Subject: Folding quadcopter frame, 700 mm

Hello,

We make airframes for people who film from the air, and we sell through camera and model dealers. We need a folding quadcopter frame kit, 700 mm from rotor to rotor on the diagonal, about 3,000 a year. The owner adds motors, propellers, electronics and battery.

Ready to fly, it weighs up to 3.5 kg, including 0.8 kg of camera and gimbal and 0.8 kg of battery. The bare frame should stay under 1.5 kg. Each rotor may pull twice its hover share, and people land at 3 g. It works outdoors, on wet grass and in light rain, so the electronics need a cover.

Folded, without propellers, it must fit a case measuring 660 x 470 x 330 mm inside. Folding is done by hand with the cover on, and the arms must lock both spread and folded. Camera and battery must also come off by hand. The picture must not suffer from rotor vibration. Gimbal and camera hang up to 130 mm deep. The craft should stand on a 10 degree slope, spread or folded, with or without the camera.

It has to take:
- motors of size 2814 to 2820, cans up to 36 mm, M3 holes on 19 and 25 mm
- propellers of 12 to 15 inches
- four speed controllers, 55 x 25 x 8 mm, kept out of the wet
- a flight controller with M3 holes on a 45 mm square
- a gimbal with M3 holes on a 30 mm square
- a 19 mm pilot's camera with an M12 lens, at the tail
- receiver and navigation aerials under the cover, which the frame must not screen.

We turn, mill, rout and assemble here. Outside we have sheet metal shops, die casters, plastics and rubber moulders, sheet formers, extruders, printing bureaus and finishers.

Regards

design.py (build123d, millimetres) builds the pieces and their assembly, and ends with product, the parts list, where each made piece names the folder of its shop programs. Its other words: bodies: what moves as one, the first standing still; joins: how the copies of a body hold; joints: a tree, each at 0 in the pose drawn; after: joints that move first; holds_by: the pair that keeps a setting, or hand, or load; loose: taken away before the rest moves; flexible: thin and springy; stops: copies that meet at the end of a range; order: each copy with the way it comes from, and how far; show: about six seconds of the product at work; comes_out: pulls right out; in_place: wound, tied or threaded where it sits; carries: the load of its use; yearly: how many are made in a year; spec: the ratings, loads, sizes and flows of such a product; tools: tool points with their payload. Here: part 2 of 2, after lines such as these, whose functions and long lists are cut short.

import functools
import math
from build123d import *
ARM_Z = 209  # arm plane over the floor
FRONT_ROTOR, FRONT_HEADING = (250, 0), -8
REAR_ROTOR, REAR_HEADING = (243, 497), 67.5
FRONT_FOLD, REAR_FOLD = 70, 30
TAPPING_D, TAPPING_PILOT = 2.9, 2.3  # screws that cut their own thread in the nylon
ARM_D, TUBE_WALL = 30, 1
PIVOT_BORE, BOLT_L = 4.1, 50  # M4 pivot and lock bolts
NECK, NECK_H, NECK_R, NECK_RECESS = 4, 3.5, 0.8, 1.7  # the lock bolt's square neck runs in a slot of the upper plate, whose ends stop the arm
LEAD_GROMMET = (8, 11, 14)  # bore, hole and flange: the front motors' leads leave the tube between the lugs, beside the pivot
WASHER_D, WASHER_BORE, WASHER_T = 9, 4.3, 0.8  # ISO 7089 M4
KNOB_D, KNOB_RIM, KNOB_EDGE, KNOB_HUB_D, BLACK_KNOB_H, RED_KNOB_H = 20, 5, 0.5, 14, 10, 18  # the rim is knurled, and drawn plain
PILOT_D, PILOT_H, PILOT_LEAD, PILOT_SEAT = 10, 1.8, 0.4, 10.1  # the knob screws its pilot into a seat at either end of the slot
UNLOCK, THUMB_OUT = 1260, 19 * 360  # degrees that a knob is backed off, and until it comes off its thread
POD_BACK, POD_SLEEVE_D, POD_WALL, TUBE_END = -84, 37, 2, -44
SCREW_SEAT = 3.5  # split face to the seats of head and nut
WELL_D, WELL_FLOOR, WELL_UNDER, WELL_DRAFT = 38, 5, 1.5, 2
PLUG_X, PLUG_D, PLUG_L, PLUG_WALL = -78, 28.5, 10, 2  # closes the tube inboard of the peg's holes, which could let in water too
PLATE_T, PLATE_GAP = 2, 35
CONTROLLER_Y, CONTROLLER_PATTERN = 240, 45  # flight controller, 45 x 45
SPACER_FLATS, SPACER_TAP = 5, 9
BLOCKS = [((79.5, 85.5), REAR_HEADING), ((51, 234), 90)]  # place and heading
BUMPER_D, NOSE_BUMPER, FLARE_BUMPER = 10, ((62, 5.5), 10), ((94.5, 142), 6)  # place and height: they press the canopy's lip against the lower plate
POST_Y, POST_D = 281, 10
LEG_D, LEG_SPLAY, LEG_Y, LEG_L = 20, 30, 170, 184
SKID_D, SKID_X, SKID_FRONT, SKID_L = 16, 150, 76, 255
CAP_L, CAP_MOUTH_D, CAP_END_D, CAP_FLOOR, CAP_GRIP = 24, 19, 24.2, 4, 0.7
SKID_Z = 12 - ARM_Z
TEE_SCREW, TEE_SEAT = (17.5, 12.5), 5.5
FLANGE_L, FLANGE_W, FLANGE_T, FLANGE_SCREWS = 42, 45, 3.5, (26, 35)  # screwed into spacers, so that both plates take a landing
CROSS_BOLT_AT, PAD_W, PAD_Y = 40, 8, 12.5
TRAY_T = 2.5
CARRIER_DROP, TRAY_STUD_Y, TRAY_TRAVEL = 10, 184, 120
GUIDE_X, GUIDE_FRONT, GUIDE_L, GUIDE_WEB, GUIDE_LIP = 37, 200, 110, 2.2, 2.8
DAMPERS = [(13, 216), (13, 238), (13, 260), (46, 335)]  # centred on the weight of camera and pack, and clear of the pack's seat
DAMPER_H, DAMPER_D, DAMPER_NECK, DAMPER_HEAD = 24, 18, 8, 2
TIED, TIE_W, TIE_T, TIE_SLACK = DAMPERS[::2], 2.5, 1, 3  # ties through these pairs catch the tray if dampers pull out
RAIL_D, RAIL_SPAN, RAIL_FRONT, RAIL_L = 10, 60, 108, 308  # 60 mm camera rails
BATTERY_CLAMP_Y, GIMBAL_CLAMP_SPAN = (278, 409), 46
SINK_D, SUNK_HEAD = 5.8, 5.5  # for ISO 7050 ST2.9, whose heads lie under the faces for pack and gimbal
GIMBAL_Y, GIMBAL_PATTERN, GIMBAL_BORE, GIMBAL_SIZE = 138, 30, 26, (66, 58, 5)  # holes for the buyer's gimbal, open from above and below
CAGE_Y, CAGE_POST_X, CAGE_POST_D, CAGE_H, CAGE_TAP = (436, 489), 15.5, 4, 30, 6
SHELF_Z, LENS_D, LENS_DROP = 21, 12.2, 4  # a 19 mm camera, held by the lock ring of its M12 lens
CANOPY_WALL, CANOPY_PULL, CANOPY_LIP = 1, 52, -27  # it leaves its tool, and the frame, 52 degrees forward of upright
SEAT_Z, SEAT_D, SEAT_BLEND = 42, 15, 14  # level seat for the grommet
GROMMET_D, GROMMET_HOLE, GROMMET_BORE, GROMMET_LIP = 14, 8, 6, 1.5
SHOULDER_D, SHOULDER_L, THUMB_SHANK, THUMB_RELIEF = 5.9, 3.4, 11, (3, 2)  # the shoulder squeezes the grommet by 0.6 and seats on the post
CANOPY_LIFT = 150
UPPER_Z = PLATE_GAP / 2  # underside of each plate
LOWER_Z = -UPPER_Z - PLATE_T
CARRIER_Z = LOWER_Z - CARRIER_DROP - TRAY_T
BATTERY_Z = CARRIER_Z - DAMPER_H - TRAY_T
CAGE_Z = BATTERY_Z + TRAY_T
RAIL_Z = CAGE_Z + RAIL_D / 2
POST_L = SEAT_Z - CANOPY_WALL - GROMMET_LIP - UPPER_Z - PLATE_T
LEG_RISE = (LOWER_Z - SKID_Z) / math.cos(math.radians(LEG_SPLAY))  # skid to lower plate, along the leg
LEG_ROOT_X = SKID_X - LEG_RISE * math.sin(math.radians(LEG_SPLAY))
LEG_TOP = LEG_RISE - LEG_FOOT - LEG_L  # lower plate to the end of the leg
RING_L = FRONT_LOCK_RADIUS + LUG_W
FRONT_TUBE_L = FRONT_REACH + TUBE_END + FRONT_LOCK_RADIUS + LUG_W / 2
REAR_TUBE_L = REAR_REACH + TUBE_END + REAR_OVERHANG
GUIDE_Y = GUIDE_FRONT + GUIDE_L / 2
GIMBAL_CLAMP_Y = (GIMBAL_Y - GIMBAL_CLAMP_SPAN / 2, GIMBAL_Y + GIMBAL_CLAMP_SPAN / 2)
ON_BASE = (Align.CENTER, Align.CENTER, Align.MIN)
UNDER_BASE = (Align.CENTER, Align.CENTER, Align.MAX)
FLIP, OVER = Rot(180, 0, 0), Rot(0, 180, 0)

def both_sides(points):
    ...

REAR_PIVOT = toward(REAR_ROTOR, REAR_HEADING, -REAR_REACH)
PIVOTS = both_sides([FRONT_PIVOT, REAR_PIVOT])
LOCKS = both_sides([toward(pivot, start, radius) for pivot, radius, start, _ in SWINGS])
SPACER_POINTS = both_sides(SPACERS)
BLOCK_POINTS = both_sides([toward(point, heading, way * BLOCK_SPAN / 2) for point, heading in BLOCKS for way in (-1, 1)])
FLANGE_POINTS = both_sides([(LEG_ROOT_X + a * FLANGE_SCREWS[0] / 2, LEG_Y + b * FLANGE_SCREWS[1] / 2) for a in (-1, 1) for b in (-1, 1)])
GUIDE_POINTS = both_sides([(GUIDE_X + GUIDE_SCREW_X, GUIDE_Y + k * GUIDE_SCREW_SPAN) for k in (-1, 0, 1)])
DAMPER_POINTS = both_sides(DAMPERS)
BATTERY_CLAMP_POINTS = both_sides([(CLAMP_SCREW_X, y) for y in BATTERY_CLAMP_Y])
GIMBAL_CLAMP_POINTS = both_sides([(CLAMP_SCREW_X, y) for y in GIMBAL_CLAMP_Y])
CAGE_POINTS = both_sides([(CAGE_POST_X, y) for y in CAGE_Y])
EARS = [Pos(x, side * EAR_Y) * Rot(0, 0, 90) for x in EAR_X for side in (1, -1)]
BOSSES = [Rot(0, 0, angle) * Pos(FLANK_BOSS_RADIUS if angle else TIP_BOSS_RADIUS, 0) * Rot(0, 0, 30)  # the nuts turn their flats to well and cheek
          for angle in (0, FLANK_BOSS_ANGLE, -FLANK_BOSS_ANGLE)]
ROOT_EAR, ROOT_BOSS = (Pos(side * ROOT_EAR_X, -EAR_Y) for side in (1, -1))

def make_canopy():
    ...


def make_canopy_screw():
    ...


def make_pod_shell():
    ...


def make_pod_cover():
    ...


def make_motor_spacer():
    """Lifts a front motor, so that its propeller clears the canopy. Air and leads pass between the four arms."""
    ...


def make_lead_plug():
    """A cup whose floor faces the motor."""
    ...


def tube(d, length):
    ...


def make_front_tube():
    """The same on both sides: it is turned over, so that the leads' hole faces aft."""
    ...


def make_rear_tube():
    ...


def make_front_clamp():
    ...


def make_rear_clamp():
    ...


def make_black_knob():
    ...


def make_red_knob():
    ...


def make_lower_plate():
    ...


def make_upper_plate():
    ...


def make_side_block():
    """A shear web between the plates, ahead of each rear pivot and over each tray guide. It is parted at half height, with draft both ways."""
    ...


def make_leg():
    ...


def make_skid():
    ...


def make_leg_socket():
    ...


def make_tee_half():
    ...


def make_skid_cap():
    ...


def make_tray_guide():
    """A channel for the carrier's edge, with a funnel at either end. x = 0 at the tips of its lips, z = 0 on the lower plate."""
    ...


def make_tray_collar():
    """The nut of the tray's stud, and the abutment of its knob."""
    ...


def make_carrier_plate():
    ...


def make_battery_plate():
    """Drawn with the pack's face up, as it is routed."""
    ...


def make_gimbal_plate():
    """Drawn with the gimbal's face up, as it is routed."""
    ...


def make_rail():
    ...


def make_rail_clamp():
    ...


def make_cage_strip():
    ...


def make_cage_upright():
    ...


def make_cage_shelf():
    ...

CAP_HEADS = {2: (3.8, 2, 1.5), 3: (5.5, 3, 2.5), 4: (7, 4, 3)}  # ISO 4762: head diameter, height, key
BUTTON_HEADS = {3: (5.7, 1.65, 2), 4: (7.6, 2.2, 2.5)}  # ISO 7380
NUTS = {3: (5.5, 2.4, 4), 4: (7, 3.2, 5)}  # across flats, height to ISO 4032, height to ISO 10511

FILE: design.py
def make_screw(d, length, button=False):
    head, high, key = (BUTTON_HEADS if button else CAP_HEADS)[d]
    with BuildPart() as screw:
        with BuildSketch(Plane.XZ):
            with BuildLine():
                rim, crown = (head / 2, high * (0.15 if button else 0.9)), (key * 0.62 if button else head * 0.45, high)
                Polyline(crown, (0, high), (0, -length), (0.38 * d, -length), (d / 2, 0.12 * d - length), (d / 2, 0), (head / 2, 0), rim)
                RadiusArc(rim, crown, -head * (0.6 if button else 0.1))
            make_face()
        revolve(axis=Axis.Z)
        with BuildSketch(Plane.XY.offset(high)):
            RegularPolygon(key / 2, 6, major_radius=False)
        extrude(amount=-0.55 * high, mode=Mode.SUBTRACT)
    return screw.part


def make_tapping_screw(length):
    head, high, point = 5.5, 2.4, 2.3
    with BuildPart() as screw:
        Cylinder(head / 2, high, align=ON_BASE)
        fillet(screw.edges().sort_by(Axis.Z)[-1], 1)
        Cylinder(TAPPING_D / 2, length - point, align=UNDER_BASE)
        with Locations((0, 0, -length)):
            Cone(0.3, TAPPING_D / 2, point, align=ON_BASE)
        with Locations((0, 0, high)), PolarLocations(0, 2, angular_range=180):
            Box(3, 0.7, high / 2, align=UNDER_BASE, mode=Mode.SUBTRACT)
    return screw.part


def make_nut(d, locking=False):
    flats, high, tall = NUTS[d]
    with BuildPart() as nut:
        with BuildSketch():
            RegularPolygon(flats / 2, 6, major_radius=False)
        extrude(amount=high)
        if locking:
            with Locations((0, 0, high)):
                Cone(0.47 * flats, 0.4 * flats, tall - high, align=ON_BASE)
        Cylinder(d / 2, tall, align=ON_BASE, mode=Mode.SUBTRACT)
    return nut.part


def make_countersunk_screw(length):
    shank, point = TAPPING_D / 2, 2.3
    with BuildPart() as screw:
        with BuildSketch(Plane.XZ):
            Polygon((0, 0), (0, -length), (0.3, -length), (shank, point - length), (shank, shank - SUNK_HEAD / 2), (SUNK_HEAD / 2, 0), align=None)
        revolve(axis=Axis.Z)
        with PolarLocations(0, 2, angular_range=180):
            Box(2.8, 0.7, 1, align=UNDER_BASE, mode=Mode.SUBTRACT)
    return screw.part


def make_lock_bolt():
    head, high, rim = 10, 2.2, 0.5
    with BuildPart() as bolt:
        with BuildSketch(Plane.XZ):
            with BuildLine():
                Polyline((0, high), (0, -BOLT_L), (1.5, -BOLT_L), (2, 0.5 - BOLT_L), (2, -NECK_H), (1.5, -NECK_H), (1.5, 0), (head / 2, 0), (head / 2, rim))
                TangentArc((0, high), (head / 2, rim), tangent=(1, 0))
            make_face()
        revolve(axis=Axis.Z)
        with BuildSketch():
            RectangleRounded(NECK, NECK, NECK_R)
        extrude(amount=-NECK_H)
    return bolt.part


def make_standoff(across, length, thread, depth, hexagon=False):
    with BuildPart() as standoff:
        with BuildSketch():
            if hexagon:
                RegularPolygon(across / 2, 6, major_radius=False)
            else:
                Circle(across / 2)
        extrude(amount=length)
        for z, align in ((0, ON_BASE), (length, UNDER_BASE)):
            with Locations((0, 0, z)):
                Cylinder(thread / 2, depth, align=align, mode=Mode.SUBTRACT)
    return standoff.part


def make_washer():
    with BuildPart() as washer:
        Cylinder(WASHER_D / 2, WASHER_T, align=ON_BASE)
        Cylinder(WASHER_BORE / 2, WASHER_T, align=ON_BASE, mode=Mode.SUBTRACT)
    return washer.part


def make_bumper(height):
    with BuildPart() as bumper:
        Cone(0.42 * BUMPER_D, BUMPER_D / 2, height, align=UNDER_BASE)
    return bumper.part


def make_lead_grommet():
    """As it sits in the wall of a tube that runs along x."""
    (bore, neck, flange), outer, inner = LEAD_GROMMET, ARM_D / 2, ARM_D / 2 - TUBE_WALL
    with BuildPart() as grommet:
        with BuildSketch(Plane.YZ):
            for radius, mode in ((outer + GROMMET_LIP, Mode.ADD), (inner - GROMMET_LIP, Mode.SUBTRACT)):
                Circle(radius, mode=mode)
        extrude(amount=flange, both=True)
        with BuildSketch(Plane.XZ):
            Circle(flange / 2)
            Circle(bore / 2, mode=Mode.SUBTRACT)
        extrude(amount=-ARM_D, mode=Mode.INTERSECT)
        add(Pos(-flange, 0) * tube(ARM_D, 2 * flange) - Solid.make_cylinder(neck / 2, ARM_D, Plane.ZX), mode=Mode.SUBTRACT)
    return grommet.part


def make_grommet():
    with BuildPart() as grommet:
        with Locations((0, 0, CANOPY_WALL / 2), (0, 0, -CANOPY_WALL / 2 - GROMMET_LIP)):
            Cylinder(GROMMET_D / 2, GROMMET_LIP, align=ON_BASE)
        fillet(grommet.edges().filter_by(GeomType.CIRCLE), 0.6)
        Cylinder(GROMMET_HOLE / 2, CANOPY_WALL)
        Cylinder(GROMMET_BORE / 2, 10, mode=Mode.SUBTRACT)
    return grommet.part


def make_damper():
    neck, lip, top = DAMPER_NECK / 2, DAMPER_NECK / 2 + 2, DAMPER_H / 2
    with BuildPart() as damper:
        with BuildSketch(Plane.XZ):
            with BuildLine():
                wall = [(lip, top), (neck, top), (neck, top + TRAY_T), (lip, top + TRAY_T), (lip - 0.5, top + TRAY_T + DAMPER_HEAD), (2, top + TRAY_T + DAMPER_HEAD), (2, top - 1.5)]
                Polyline(wall)
                Polyline([(r, -z) for r, z in wall])
                ThreePointArc((lip, top), (DAMPER_D / 2, 0), (lip, -top))
                ThreePointArc((2, top - 1.5), (DAMPER_D / 2 - 1.6, 0), (2, 1.5 - top))
            make_face()
        revolve(axis=Axis.Z)
    return damper.part


def make_tie():
    """A slack loop down through one damper and up through its neighbour. It hangs on their heads, at z = 0."""
    wide, high = 2 * TIED[0][0] - TIE_T, DAMPER_H + 2 * (TRAY_T + DAMPER_HEAD) + TIE_SLACK
    with BuildPart() as tie:
        with BuildSketch(Plane.XZ):
            with Locations((0, -high / 2)):
                RectangleRounded(wide + 2 * TIE_T, high + 2 * TIE_T, 2 * TIE_T)
                RectangleRounded(wide, high, TIE_T, mode=Mode.SUBTRACT)
        extrude(amount=TIE_W / 2, both=True)
        with Locations((0, 0, -high)):
            Box(4.5, 4.5, 3.5, align=UNDER_BASE)
    return tie.part


# ================================================================ places
def at(point, z):
    return Pos(point[0], point[1], ARM_Z + z)


def left_and_right(point, heading, z=0):
    """A place on the +x side and its twin on the -x side."""
    return [at(point, z) * Rot(0, 0, heading), at((-point[0], point[1]), z) * Rot(0, 0, 180 - heading)]


def plate_screws(points, z, up=False):
    return [at(point, z) * FLIP if up else at(point, z) for point in points]


ARM_NAMES = ("front left", "front right", "rear left", "rear right")  # as the craft flies: its left is +x
PODS = left_and_right(FRONT_ROTOR, FRONT_HEADING) + left_and_right(REAR_ROTOR, REAR_HEADING)
TUBES = [pod * Pos(TUBE_END - length, 0) for pod, length in zip(PODS, [FRONT_TUBE_L] * 2 + [REAR_TUBE_L] * 2)]
FRONT_ROOTS = [place * Pos(RING_L / 2, 0) * Rot(0, 0, turn) for place, turn in zip(TUBES, (0, 180))]
FRONT_HALVES = [place for root in FRONT_ROOTS for place in (root * OVER, root)]
REAR_ROOTS = left_and_right(REAR_PIVOT, REAR_HEADING)
SOCKETS = [root * Rot(0, -LEG_SPLAY, 0) for root in left_and_right((LEG_ROOT_X, LEG_Y), 0, LOWER_Z)]
TEES = [socket * Pos(0, 0, -LEG_RISE) * Rot(0, 0, turn) * Rot(90, 0, 0) for socket in SOCKETS for turn in (90, -90)]
SKIDS = both_sides([(SKID_X, SKID_FRONT)])
CLAMP_POINTS = BATTERY_CLAMP_POINTS + GIMBAL_CLAMP_POINTS
DECK_Z = UPPER_Z + PLATE_T

if __name__ == "__main__":
    pod_shell, pod_cover, tee_half, black_knob, red_knob = make_pod_shell(), make_pod_cover(), make_tee_half(), make_black_knob(), make_red_knob()
    motor_spacer, lead_plug = make_motor_spacer(), make_lead_plug()
    front_tube, rear_tube, front_clamp, rear_clamp, lead_grommet = make_front_tube(), make_rear_tube(), make_front_clamp(), make_rear_clamp(), make_lead_grommet()
    side_block, leg_socket, leg, skid, skid_cap = make_side_block(), make_leg_socket(), make_leg(), make_skid(), make_skid_cap()
    tray_guide, rail, rail_clamp, damper, tie = make_tray_guide(), make_rail(), make_rail_clamp(), make_damper(), make_tie()
    cage_strip, cage_upright, nose_bumper, flare_bumper = make_cage_strip(), make_cage_upright(), make_bumper(NOSE_BUMPER[1]), make_bumper(FLARE_BUMPER[1])
    spacer, cage_post = make_standoff(SPACER_FLATS, PLATE_GAP, 3, SPACER_TAP, hexagon=True), make_standoff(CAGE_POST_D, CAGE_H, 2, CAGE_TAP)
    cap_m2x6, cap_m3x10, cap_m3x30 = make_screw(2, 6), make_screw(3, 10), make_screw(3, 30)
    button_m3x8, button_m3x12 = make_screw(3, 8, True), make_screw(3, 12, True)
    button_m4x8, button_m4x25, pivot_bolt, lock_bolt = make_screw(4, 8, True), make_screw(4, 25, True), make_screw(4, BOLT_L), make_lock_bolt()
    short_tapping, long_tapping, sunk_tapping = make_tapping_screw(9.5), make_tapping_screw(13), make_countersunk_screw(9.5)
    nut_m3, lock_nut_m3, lock_nut_m4, washer = make_nut(3), make_nut(3, True), make_nut(4, True), make_washer()
    assembly = Compound(children=[
        at((0, 0), LOWER_Z) * make_lower_plate(),  # Lower plate-1
        at((0, 0), UPPER_Z) * make_upper_plate(),  # Upper plate-1
        *[at(point, -UPPER_Z) * spacer for point in SPACER_POINTS + FLANGE_POINTS],  # Spacer
        *[place * button_m3x8 for place in plate_screws(SPACER_POINTS, LOWER_Z, True) + plate_screws(SPACER_POINTS + FLANGE_POINTS, DECK_Z)],  # Spacer screw
        *[place * side_block for block in BLOCKS for place in left_and_right(*block)],  # Side block
        *[place * short_tapping for place in plate_screws(BLOCK_POINTS, LOWER_Z, True) + plate_screws(BLOCK_POINTS, DECK_Z)],  # Block screw
        *[place * front_tube for place in (TUBES[0], TUBES[1] * FLIP)],  # Front tube
        *[place * rear_tube for place in TUBES[2:]],  # Rear tube
        *[root * lead_grommet for root in FRONT_ROOTS],  # Lead grommet
        *[place * front_clamp for place in FRONT_HALVES],  # Front clamp
        *[place * ROOT_EAR * Pos(0, 0, SCREW_SEAT) * long_tapping for place in FRONT_HALVES],  # Root screw
        *[place * rear_clamp for root in REAR_ROOTS for place in (root * FLIP, root)],  # Rear clamp
        *[pod * pod_shell for pod in PODS],  # Pod shell
        *[pod * FLIP * pod_cover for pod in PODS],  # Pod cover
        *[pod * Pos(0, 0, WELL_FLOOR) * motor_spacer for pod in PODS[:2]],  # Motor spacer
        *[pod * Pos(PLUG_X, 0) * lead_plug for pod in PODS],  # Lead plug
        *[pod * place * Pos(0, 0, -SCREW_SEAT) * FLIP * cap_m3x10 for pod in PODS for place in EARS + BOSSES],  # Pod screw
        *[pod * place * Pos(0, 0, SCREW_SEAT) * nut_m3 for pod in PODS for place in EARS + BOSSES],  # Pod nut
        *[place * pivot_bolt for place in plate_screws(PIVOTS, DECK_Z + WASHER_T)],  # Pivot bolt
        *[place * washer for place in plate_screws(PIVOTS, DECK_Z) + plate_screws(PIVOTS, LOWER_Z, True)],  # Pivot washer
        *[place * lock_nut_m4 for place in plate_screws(PIVOTS, LOWER_Z - WASHER_T, True)],  # Pivot nut
        *[place * lock_bolt for place in left_and_right(LOCKS[0], FRONT_HEADING, DECK_Z) + left_and_right(LOCKS[2], REAR_HEADING, DECK_Z)],  # Lock bolt
        *[at(point, LOWER_Z) * red_knob for point in LOCKS[:2]],  # Red knob
        *[at(point, LOWER_Z) * black_knob for point in LOCKS[2:]],  # Black knob
        *[socket * leg_socket for socket in SOCKETS],  # Leg socket
        *[place * button_m3x12 for place in plate_screws(FLANGE_POINTS, LOWER_Z - FLANGE_T, True)],  # Flange screw
        *[socket * Pos(0, 0, -LEG_TOP) * Rot(0, 90, 0) * leg for socket in SOCKETS],  # Leg
        *[Pos(0, -PAD_Y - 0.02) * Pos((socket * Pos(0, 0, -CROSS_BOLT_AT)).position) * Rot(90, 0, 0) * cap_m3x30 for socket in SOCKETS],  # Leg bolt
        *[Pos(0, PAD_Y + 0.02) * Pos((socket * Pos(0, 0, -CROSS_BOLT_AT)).position) * Rot(-90, 0, 0) * lock_nut_m3 for socket in SOCKETS],  # Leg nut
        *[tee * tee_half for tee in TEES],  # Tee half
        *[tee * Pos(*TEE_SCREW, TEE_SEAT) * long_tapping for tee in TEES],  # Tee screw
        *[at(point, SKID_Z) * Rot(0, 0, 90) * Rot(side * (90 - LEG_SPLAY), 0, 0) * skid for point, side in zip(SKIDS, (1, -1))],  # Skid
        *[at(point, SKID_Z) * Pos(0, y) * Rot(turn, 0, 0) * skid_cap for point in SKIDS for y, turn in ((-CAP_FLOOR, -90), (SKID_L + CAP_FLOOR, 90))],  # Skid cap
        *[place * tray_guide for place in left_and_right((GUIDE_X, GUIDE_Y), 0, LOWER_Z)],  # Tray guide
        *[place * short_tapping for place in plate_screws(GUIDE_POINTS, -UPPER_Z)],  # Guide screw
        at((0, TRAY_STUD_Y), -UPPER_Z) * button_m4x25,  # Tray stud-1
        at((0, TRAY_STUD_Y), LOWER_Z - CARRIER_DROP) * make_tray_collar(),  # Tray collar-1
        at((0, TRAY_STUD_Y), CARRIER_Z) * black_knob,  # Black knob-3
        at((0, 0), CARRIER_Z) * make_carrier_plate(),  # Carrier plate-1
        *[at(point, CARRIER_Z - DAMPER_H / 2) * damper for point in DAMPER_POINTS],  # Damper
        *[at((0, y), CARRIER_Z + TRAY_T + DAMPER_HEAD) * tie for _, y in TIED],  # Safety tie
        at((0, 0), CAGE_Z) * OVER * make_battery_plate(),  # Battery plate-1
        *[at(point, RAIL_Z) * Rot(0, 0, 90) * rail for point in both_sides([(RAIL_SPAN / 2, RAIL_FRONT)])],  # Rail
        at((0, GIMBAL_Y), CAGE_Z) * OVER * make_gimbal_plate(),  # Gimbal plate-1
        *[at((0, y), CAGE_Z) * rail_clamp for y in BATTERY_CLAMP_Y + GIMBAL_CLAMP_Y],  # Rail clamp
        *[place * sunk_tapping for place in plate_screws(CLAMP_POINTS, BATTERY_Z + (SINK_D - SUNK_HEAD) / 2, True)],  # Clamp screw
        *[at(point, CAGE_Z) * cage_post for point in CAGE_POINTS],  # Cage post
        *[at((0, y + PLATE_T / 2), CAGE_Z) * Rot(90, 0, 0) * cage_upright for y in CAGE_Y],  # Cage upright
        at((0, sum(CAGE_Y) / 2), CAGE_Z + SHELF_Z) * make_cage_shelf(),  # Cage shelf-1
        *[at((0, y), CAGE_Z + CAGE_H) * cage_strip for y in CAGE_Y],  # Cage strip
        *[place * cap_m2x6 for place in plate_screws(CAGE_POINTS, BATTERY_Z, True) + plate_screws(CAGE_POINTS, CAGE_Z + CAGE_H + PLATE_T)],  # Cage screw
        at((0, POST_Y), DECK_Z) * make_standoff(POST_D, POST_L, 4, POST_L),  # Canopy post-1
        at((0, POST_Y), UPPER_Z) * FLIP * button_m4x8,  # Post screw-1
        *[at(point, DECK_Z) * FLIP * nose_bumper for point in both_sides([NOSE_BUMPER[0]])],  # Nose bumper
        *[at(point, DECK_Z) * FLIP * flare_bumper for point in both_sides([FLARE_BUMPER[0]])],  # Flare bumper
        at((0, 0), 0) * make_canopy(),  # Canopy-1
        at((0, POST_Y), SEAT_Z - CANOPY_WALL / 2) * make_grommet(),  # Grommet-1
        at((0, POST_Y), DECK_Z + POST_L + SHOULDER_L) * make_canopy_screw(),  # Canopy screw-1
    ])


# ================================================================ product
def copies(piece, *numbers):
    return [f"{piece}-{n}" for n in numbers]


def run(piece, count, first=1):
    return copies(piece, *range(first, first + count))


def put(names, way, travel):
    return {"put": names if isinstance(names, list) else [names], "from": list(way), "travel": travel}


def made(folder, material, finish, **more):
    return {"folder": folder, "material": material, "finish": finish, **more}


def thread(d, start, end, male=False):
    return [{"male": male, "d": d, "pitch": {2: 0.4, 3: 0.5, 4: 0.7}[d], "from": [0, 0, start], "to": [0, 0, end]}]


def standoff(name, grams, threads):
    return {"bought": name, "material": "aluminium 6061-T6", "finish": "black anodised aluminium", "grams": grams, "threads": threads}


def screw(size):
    return {"bought": size, "finish": "blackened steel"}


def world(point, z):
    return [point[0], point[1], ARM_Z + z]


def way_of(place, direction):
    return tuple(Plane(place).from_local_coords(direction) - place.position)


UP, DOWN, AFT, FORE = (0, 0, 1), (0, 0, -1), (0, 1, 0), (0, -1, 0)
CANOPY_WAY = (0, -math.sin(math.radians(CANOPY_PULL)), math.cos(math.radians(CANOPY_PULL)))
LAMINATE = "phenolic laminate"
CARBON, WHITE, BLACK = "#232326 plastic", "#f1f0f5 plastic", "#1e1e20 plastic"
ARM_TUBES = run("Front tube", 2) + run("Rear tube", 2)
LOCK_KNOBS = run("Red knob", 2) + run("Black knob", 2)
POD_SCREWS = len(EARS + BOSSES)
TRAY = ["Carrier plate-1", *run("Damper", 8), *run("Safety tie", 2), "Battery plate-1", *run("Rail", 2), "Gimbal plate-1", *run("Rail clamp", 4),
        *run("Clamp screw", 8), *run("Cage post", 4), *run("Cage upright", 2), "Cage shelf-1", *run("Cage strip", 2), *run("Cage screw", 8)]
ROOT_HALVES = run("Front clamp", 4) + run("Rear clamp", 4)
ARM_LOCKS, ARM_FOLDS = [f"{name} lock" for name in ARM_NAMES], dict(zip([f"{name} fold" for name in ARM_NAMES], [FRONT_FOLD] * 2 + [REAR_FOLD] * 2))


def arm_steps(k):
    n = k + 1
    root = [put(ROOT_HALVES[2 * k], DOWN, 30), put(ROOT_HALVES[2 * k + 1], UP, 30)]
    if k < 2:
        root = [put(f"Motor spacer-{n}", UP, 30), put(f"Lead grommet-{n}", way_of(FRONT_ROOTS[k], AFT), 10), *root, put(f"Root screw-{2 * n - 1}", DOWN, 30), put(f"Root screw-{2 * n}", UP, 30)]
    return [{"put": [ARM_TUBES[k]]}, put(f"Lead plug-{n}", way_of(PODS[k], (1, 0, 0)), 45), put(f"Pod cover-{n}", DOWN, 30), put(f"Pod shell-{n}", UP, 30),
            put(run("Pod nut", POD_SCREWS, POD_SCREWS * k + 1), UP, 25), put(run("Pod screw", POD_SCREWS, POD_SCREWS * k + 1), DOWN, 35), *root]


def leg_steps(k):
    n, first, second = k + 1, way_of(TEES[2 * k], UP), way_of(TEES[2 * k + 1], UP)
    return [{"put": [f"Tee half-{2 * n - 1}"]}, put([f"Skid-{n}", f"Leg-{n}"], second, 25), put(f"Tee half-{2 * n}", second, 25),
            put(f"Tee screw-{2 * n - 1}", first, 25), put(f"Tee screw-{2 * n}", second, 25),
            put(f"Skid cap-{2 * n - 1}", FORE, 30), put(f"Skid cap-{2 * n}", AFT, 30)]


def fold(k):
    """Front arms fold aft and rear arms inward, with the canopy on. The knobs lock them both spread and folded."""
    name, travel = list(ARM_FOLDS.items())[k]
    return {"name": name, "type": "hinge", "on": "frame", "moves": f"{ARM_NAMES[k]} arm", "at": world(PIVOTS[k], 0), "axis": list(DOWN if k % 2 else UP),
            "range": [0, travel], "after": {ARM_LOCKS[k]: UNLOCK}, "holds_by": [LOCK_KNOBS[k], "Lower plate-1"]}


def thumb(name, on, moves, point, z, axis):
    return {"name": name, "type": "screw", "on": on, "moves": moves, "at": world(point, z), "axis": list(axis), "pitch": 0.7, "range": [0, THUMB_OUT], "comes_out": True}


# A bare kit: motors, speed controllers, boards, cables and the battery are the buyer's, so it has no drives and no supply.
product = {
    "name": "Trooper folding quadcopter frame kit",
    "yearly": 3000,
    "pieces": {
        "Canopy": made("canopy", "ABS", WHITE),
        "Canopy screw": made("canopy_screw", "free-cutting steel 11SMnPb30", "blackened steel", threads=thread(4, -SHOULDER_L - THUMB_RELIEF[1], -SHOULDER_L - THUMB_SHANK, True)),
        "Lower plate": made("lower_plate", LAMINATE, CARBON),
        "Upper plate": made("upper_plate", LAMINATE, CARBON),
        "Side block": made("side_block", "PA6-GF30", WHITE),
        "Front tube": made("front_tube", LAMINATE, CARBON),
        "Rear tube": made("rear_tube", LAMINATE, CARBON),
        "Front clamp": made("front_clamp", "PA6-GF30", BLACK),
        "Rear clamp": made("rear_clamp", "PA6-GF30", BLACK),
        "Red knob": made("red_knob", "aluminium 6061-T6", "red anodised aluminium", threads=thread(4, PILOT_H, -RED_KNOB_H)),
        "Black knob": made("black_knob", "aluminium 6061-T6", "black anodised aluminium", threads=thread(4, PILOT_H, -BLACK_KNOB_H)),
        "Pod shell": made("pod_shell", "PA6-GF30", WHITE),
        "Pod cover": made("pod_cover", "PA6-GF30", WHITE),
        "Motor spacer": made("motor_spacer", "PA6-GF30", BLACK),
        "Lead plug": made("lead_plug", "rubber EPDM", "black rubber"),
        "Leg socket": made("leg_socket", "PA6-GF30", WHITE),
        "Leg": made("leg", LAMINATE, CARBON),
        "Tee half": made("tee_half", "PA6-GF30", WHITE),
        "Skid": made("skid", LAMINATE, CARBON),
        "Skid cap": made("skid_cap", "rubber EPDM", "black rubber"),
        "Tray guide": made("tray_guide", "PA6-GF30", BLACK),
        "Tray collar": made("tray_collar", "aluminium 6061-T6", "black anodised aluminium", threads=thread(4, 0, CARRIER_DROP)),
        "Carrier plate": made("carrier_plate", LAMINATE, CARBON),
        "Battery plate": made("battery_plate", LAMINATE, CARBON),
        "Gimbal plate": made("gimbal_plate", LAMINATE, CARBON),
        "Rail": made("rail", LAMINATE, CARBON),
        "Rail clamp": made("rail_clamp", "PA6-GF30", BLACK),
        "Cage strip": made("cage_strip", LAMINATE, CARBON),
        "Cage upright": made("cage_upright", LAMINATE, CARBON),
        "Cage shelf": made("cage_shelf", LAMINATE, CARBON),
        "Spacer": standoff("hexagon standoff M3 x 35, 5 across flats", 1.7, thread(3, 0, SPACER_TAP) + thread(3, PLATE_GAP - SPACER_TAP, PLATE_GAP)),
        "Cage post": standoff("knurled round standoff M2 x 30, 4 across", 0.9, thread(2, 0, CAGE_TAP) + thread(2, CAGE_H - CAGE_TAP, CAGE_H)),
        "Canopy post": standoff("knurled round standoff M4 x 20, 10 across", 3.6, thread(4, 0, POST_L)),
        "Lock bolt": {"bought": "cup square bolt M4 x 50 with nylon patch", "material": "bolt steel 23MnB4", "finish": "blackened steel", "grams": 5.4,
                      "threads": thread(4, -NECK_H, -BOLT_L, True)},
        "Clamp screw": {"bought": "countersunk tapping screw ISO 7050 ST2.9 x 9.5", "material": "case-hardening steel 16MnCr5", "finish": "blackened steel", "grams": 0.4,
                        "threads": [{"male": True, "d": TAPPING_D, "pitch": -1.1, "from": [0, 0, -1.3], "to": [0, 0, -9.5]}]},
        "Damper": {"bought": "anti-vibration damper ball 18 x 24 for 8 mm holes", "material": "silicone", "finish": "#e4e4e8 plastic", "grams": 3.5},
        "Safety tie": {"bought": "cable tie 2.5 x 200", "material": "PA6", "finish": BLACK, "grams": 0.5, "flexible": True},
        "Grommet": {"bought": "rubber grommet 6 x 8 x 14", "material": "rubber", "finish": "black rubber", "grams": 0.5},
        "Lead grommet": {"bought": "rubber grommet 8 x 11 x 14", "material": "rubber", "finish": "black rubber", "grams": 0.5},
        "Nose bumper": {"bought": "FOOT 10x10"}, "Flare bumper": {"bought": "FOOT 10x6"},
        "Spacer screw": screw("ISO7380 M3x8"), "Guide screw": screw("TAPPING 2.9x9.5"), "Block screw": screw("TAPPING 2.9x9.5"),
        "Flange screw": screw("ISO7380 M3x12"), "Post screw": screw("ISO7380 M4x8"),
        "Pivot bolt": screw("ISO4762 M4x50"), "Tray stud": screw("ISO7380 M4x25 with nylon patch"), "Root screw": screw("TAPPING 2.9x13"),
        "Pod screw": screw("ISO4762 M3x10 with nylon patch"), "Tee screw": screw("TAPPING 2.9x13"), "Leg bolt": screw("ISO4762 M3x30"), "Cage screw": screw("ISO4762 M2x6"),
        "Pod nut": screw("ISO4032 M3"), "Pivot washer": screw("ISO7089 M4"),
        "Leg nut": screw("ISO10511 M3"), "Pivot nut": screw("ISO10511 M4"),
    },
    "bodies": {
        "frame": ["Lower plate-1"],
        **{f"{name} arm": [copy for step in arm_steps(k) for copy in step["put"]] + [f"Lock bolt-{k + 1}"] for k, name in enumerate(ARM_NAMES)},
        **{f"{name} knob": [LOCK_KNOBS[k]] for k, name in enumerate(ARM_NAMES)},
        "tray": TRAY, "tray knob": ["Black knob-3"], "canopy": ["Canopy-1", "Grommet-1"], "canopy screw": ["Canopy screw-1"],
    },
    # The press fit keeps the rear clamps on their tubes until the plates shut them in.
    "joins": [
        *[[half, ARM_TUBES[k // 2], "clamp" if k < 4 else "press"] for k, half in enumerate(ROOT_HALVES)],
        *[[f"Lead grommet-{n}", f"Front tube-{n}", "snap"] for n in (1, 2)],
        *[[f"Motor spacer-{n}", f"Pod shell-{n}", "glue"] for n in (1, 2)],
        *[[f"Lead plug-{k + 1}", name, "press"] for k, name in enumerate(ARM_TUBES)],
        *[[f"Tee half-{k + 1}", f"{piece}-{k // 2 + 1}", "clamp"] for k in range(4) for piece in ("Leg", "Skid")],
        *[[f"Skid cap-{k + 1}", f"Skid-{k // 2 + 1}", "press"] for k in range(4)],
        *[[damper, plate, "snap"] for damper in run("Damper", 8) for plate in ("Carrier plate-1", "Battery plate-1")],
        *[[piece, rail, "clamp"] for piece in run("Rail clamp", 4) + ["Battery plate-1", "Gimbal plate-1"] for rail in run("Rail", 2)],
        *[[tie, f"Damper-{n}", "tie"] for tie, n in zip(run("Safety tie", 2), (1, 5))],
        *[[bumper, "Upper plate-1", "glue"] for bumper in run("Nose bumper", 2) + run("Flare bumper", 2)],
        ["Grommet-1", "Canopy-1", "snap"],
    ],
    "joints": [
        *[fold(k) for k in range(4)],
        *[thumb(f"{name} lock", f"{name} arm", f"{name} knob", LOCKS[k], LOWER_Z, DOWN) for k, name in enumerate(ARM_NAMES)],
        thumb("tray lock", "frame", "tray knob", (0, TRAY_STUD_Y), CARRIER_Z, DOWN),
        {"name": "tray release", "type": "slide", "on": "frame", "moves": "tray", "at": world((0, CONTROLLER_Y), CARRIER_Z), "axis": list(AFT), "range": [0, TRAY_TRAVEL],
         "comes_out": True, "after": {"tray lock": UNLOCK}, "holds_by": ["Black knob-3", "Carrier plate-1"]},
        thumb("canopy lock", "frame", "canopy screw", (0, POST_Y), SEAT_Z, UP),
        # The canopy is unhooked by hand and has no guide
        {"name": "canopy lift", "type": "slide", "on": "frame", "moves": "canopy", "at": world((0, POST_Y), SEAT_Z), "axis": list(CANOPY_WAY), "range": [0, CANOPY_LIFT],
         "loose": True, "after": {"canopy lock": THUMB_OUT}},
    ],
    "stops": [
        *[{"joint": name, "at": end, "between": [f"Lock bolt-{k + 1}", "Upper plate-1"]} for k, (name, travel) in enumerate(ARM_FOLDS.items()) for end in (0, travel)],
        {"joint": "tray release", "at": 0, "between": ["Carrier plate-1", "Tray guide-1"]},
    ],

    "order": [
        {"put": ["Lower plate-1"]},
        put(run("Tray guide", 2), DOWN, 20), put(run("Guide screw", 6), UP, 15),
        put("Tray stud-1", UP, 30), put("Tray collar-1", DOWN, 30),
        put(run("Spacer", 12), UP, 10), put(run("Spacer screw", 4), DOWN, 15), put(run("Side block", 4), UP, 10), put(run("Block screw", 8), DOWN, 15),
        put(run("Leg socket", 2), DOWN, 20), put(run("Flange screw", 8), DOWN, 15),
        *[step for k, name in enumerate(ARM_NAMES) for step in ({"group": f"{name} arm", "steps": arm_steps(k)}, put(f"@{name} arm", UP, 60))],
        {"group": "deck", "steps": [{"put": ["Upper plate-1"]}, put("Canopy post-1", UP, 10), put("Post screw-1", DOWN, 15), put(run("Nose bumper", 2) + run("Flare bumper", 2), UP, 10)]},
        put("@deck", UP, 30), put(run("Spacer screw", 12, 5), UP, 15), put(run("Block screw", 8, 9), UP, 15),
        put(run("Pivot washer", 4), UP, 10), put(run("Pivot bolt", 4), UP, 55), put(run("Pivot washer", 4, 5), DOWN, 15), put(run("Pivot nut", 4), DOWN, 15),
        put(run("Lock bolt", 4), UP, 55), put(LOCK_KNOBS, DOWN, 15),
        *[step for k in range(2) for step in ({"group": f"leg {k + 1}", "steps": leg_steps(k)}, put(f"@leg {k + 1}", way_of(SOCKETS[k], DOWN), 60))],
        put(run("Leg bolt", 2), FORE, 40), put(run("Leg nut", 2), AFT, 12),
        {"group": "tray", "steps": [
            {"put": ["Battery plate-1"]}, put(run("Cage post", 4), UP, 10), put(run("Cage screw", 4), DOWN, 10),
            {"group": "cage", "steps": [{"put": ["Cage shelf-1"]}, put("Cage upright-1", FORE, 10), put("Cage upright-2", AFT, 10)]}, put("@cage", UP, 40),
            put(run("Cage strip", 2), UP, 10), put(run("Cage screw", 4, 5), UP, 10),
            put(run("Rail", 2), UP, 15), put(run("Rail clamp", 2), UP, 20), put(run("Clamp screw", 4), DOWN, 15),
            put("Gimbal plate-1", DOWN, 10), put(run("Rail clamp", 2, 3), UP, 20), put(run("Clamp screw", 4, 5), DOWN, 15),
            put(run("Damper", 8), UP, 15), put("Carrier plate-1", UP, 15), {"put": run("Safety tie", 2), "in_place": "threaded"}]},
        put("@tray", AFT, 240), put("Black knob-3", DOWN, 15),
        {"group": "canopy", "steps": [{"put": ["Canopy-1"]}, put("Grommet-1", UP, 10)]},
        put("@canopy", CANOPY_WAY, CANOPY_LIFT), put("Canopy screw-1", UP, 20),
    ],
    "show": [
        {"move": dict.fromkeys(ARM_LOCKS, UNLOCK), "seconds": 0.4},
        {"move": ARM_FOLDS, "seconds": 1.3},
        {"move": dict.fromkeys(ARM_LOCKS, 0), "seconds": 0.3},
        {"move": dict.fromkeys(ARM_LOCKS, UNLOCK), "seconds": 0.3},
        {"move": dict.fromkeys(ARM_FOLDS, 0), "seconds": 1.2},
        {"move": {**dict.fromkeys(ARM_LOCKS, 0), "canopy lock": THUMB_OUT, "tray lock": UNLOCK}, "seconds": 0.5},
        {"move": {"canopy lift": CANOPY_LIFT, "tray release": TRAY_TRAVEL * 0.6}, "seconds": 1},
        {"move": {"canopy lift": 0, "tray release": 0}, "seconds": 0.9},
        {"move": {"canopy lock": 0, "tray lock": 0}, "seconds": 0.4},
    ],
    "tools": [{"on": "Gimbal plate-1", "at": world((0, GIMBAL_Y), BATTERY_Z), "payload_kg": 0.8}],
    "carries": [{"on": ["Battery plate-1"], "newtons": 8}, {"on": ["Gimbal plate-1"], "newtons": 8}],
    "spec": {
        "grams": 1360,
        "mates": [["Lower plate-1", "holes 45"], ["Gimbal plate-1", "holes 30"]],
        "loads": [
            {"on": "Lower plate-1", "newtons": 100, "way": list(DOWN), "at": world((0, DAMPERS[0][1]), LOWER_Z)},  # a landing at 3 g with 3.5 kg
            *[{"on": f"Pod shell-{k + 1}", "newtons": 17, "way": list(UP), "at": list((PODS[k] * Pos(0, 0, WELL_FLOOR)).position)} for k in (2, 0)],
        ],
    },
}
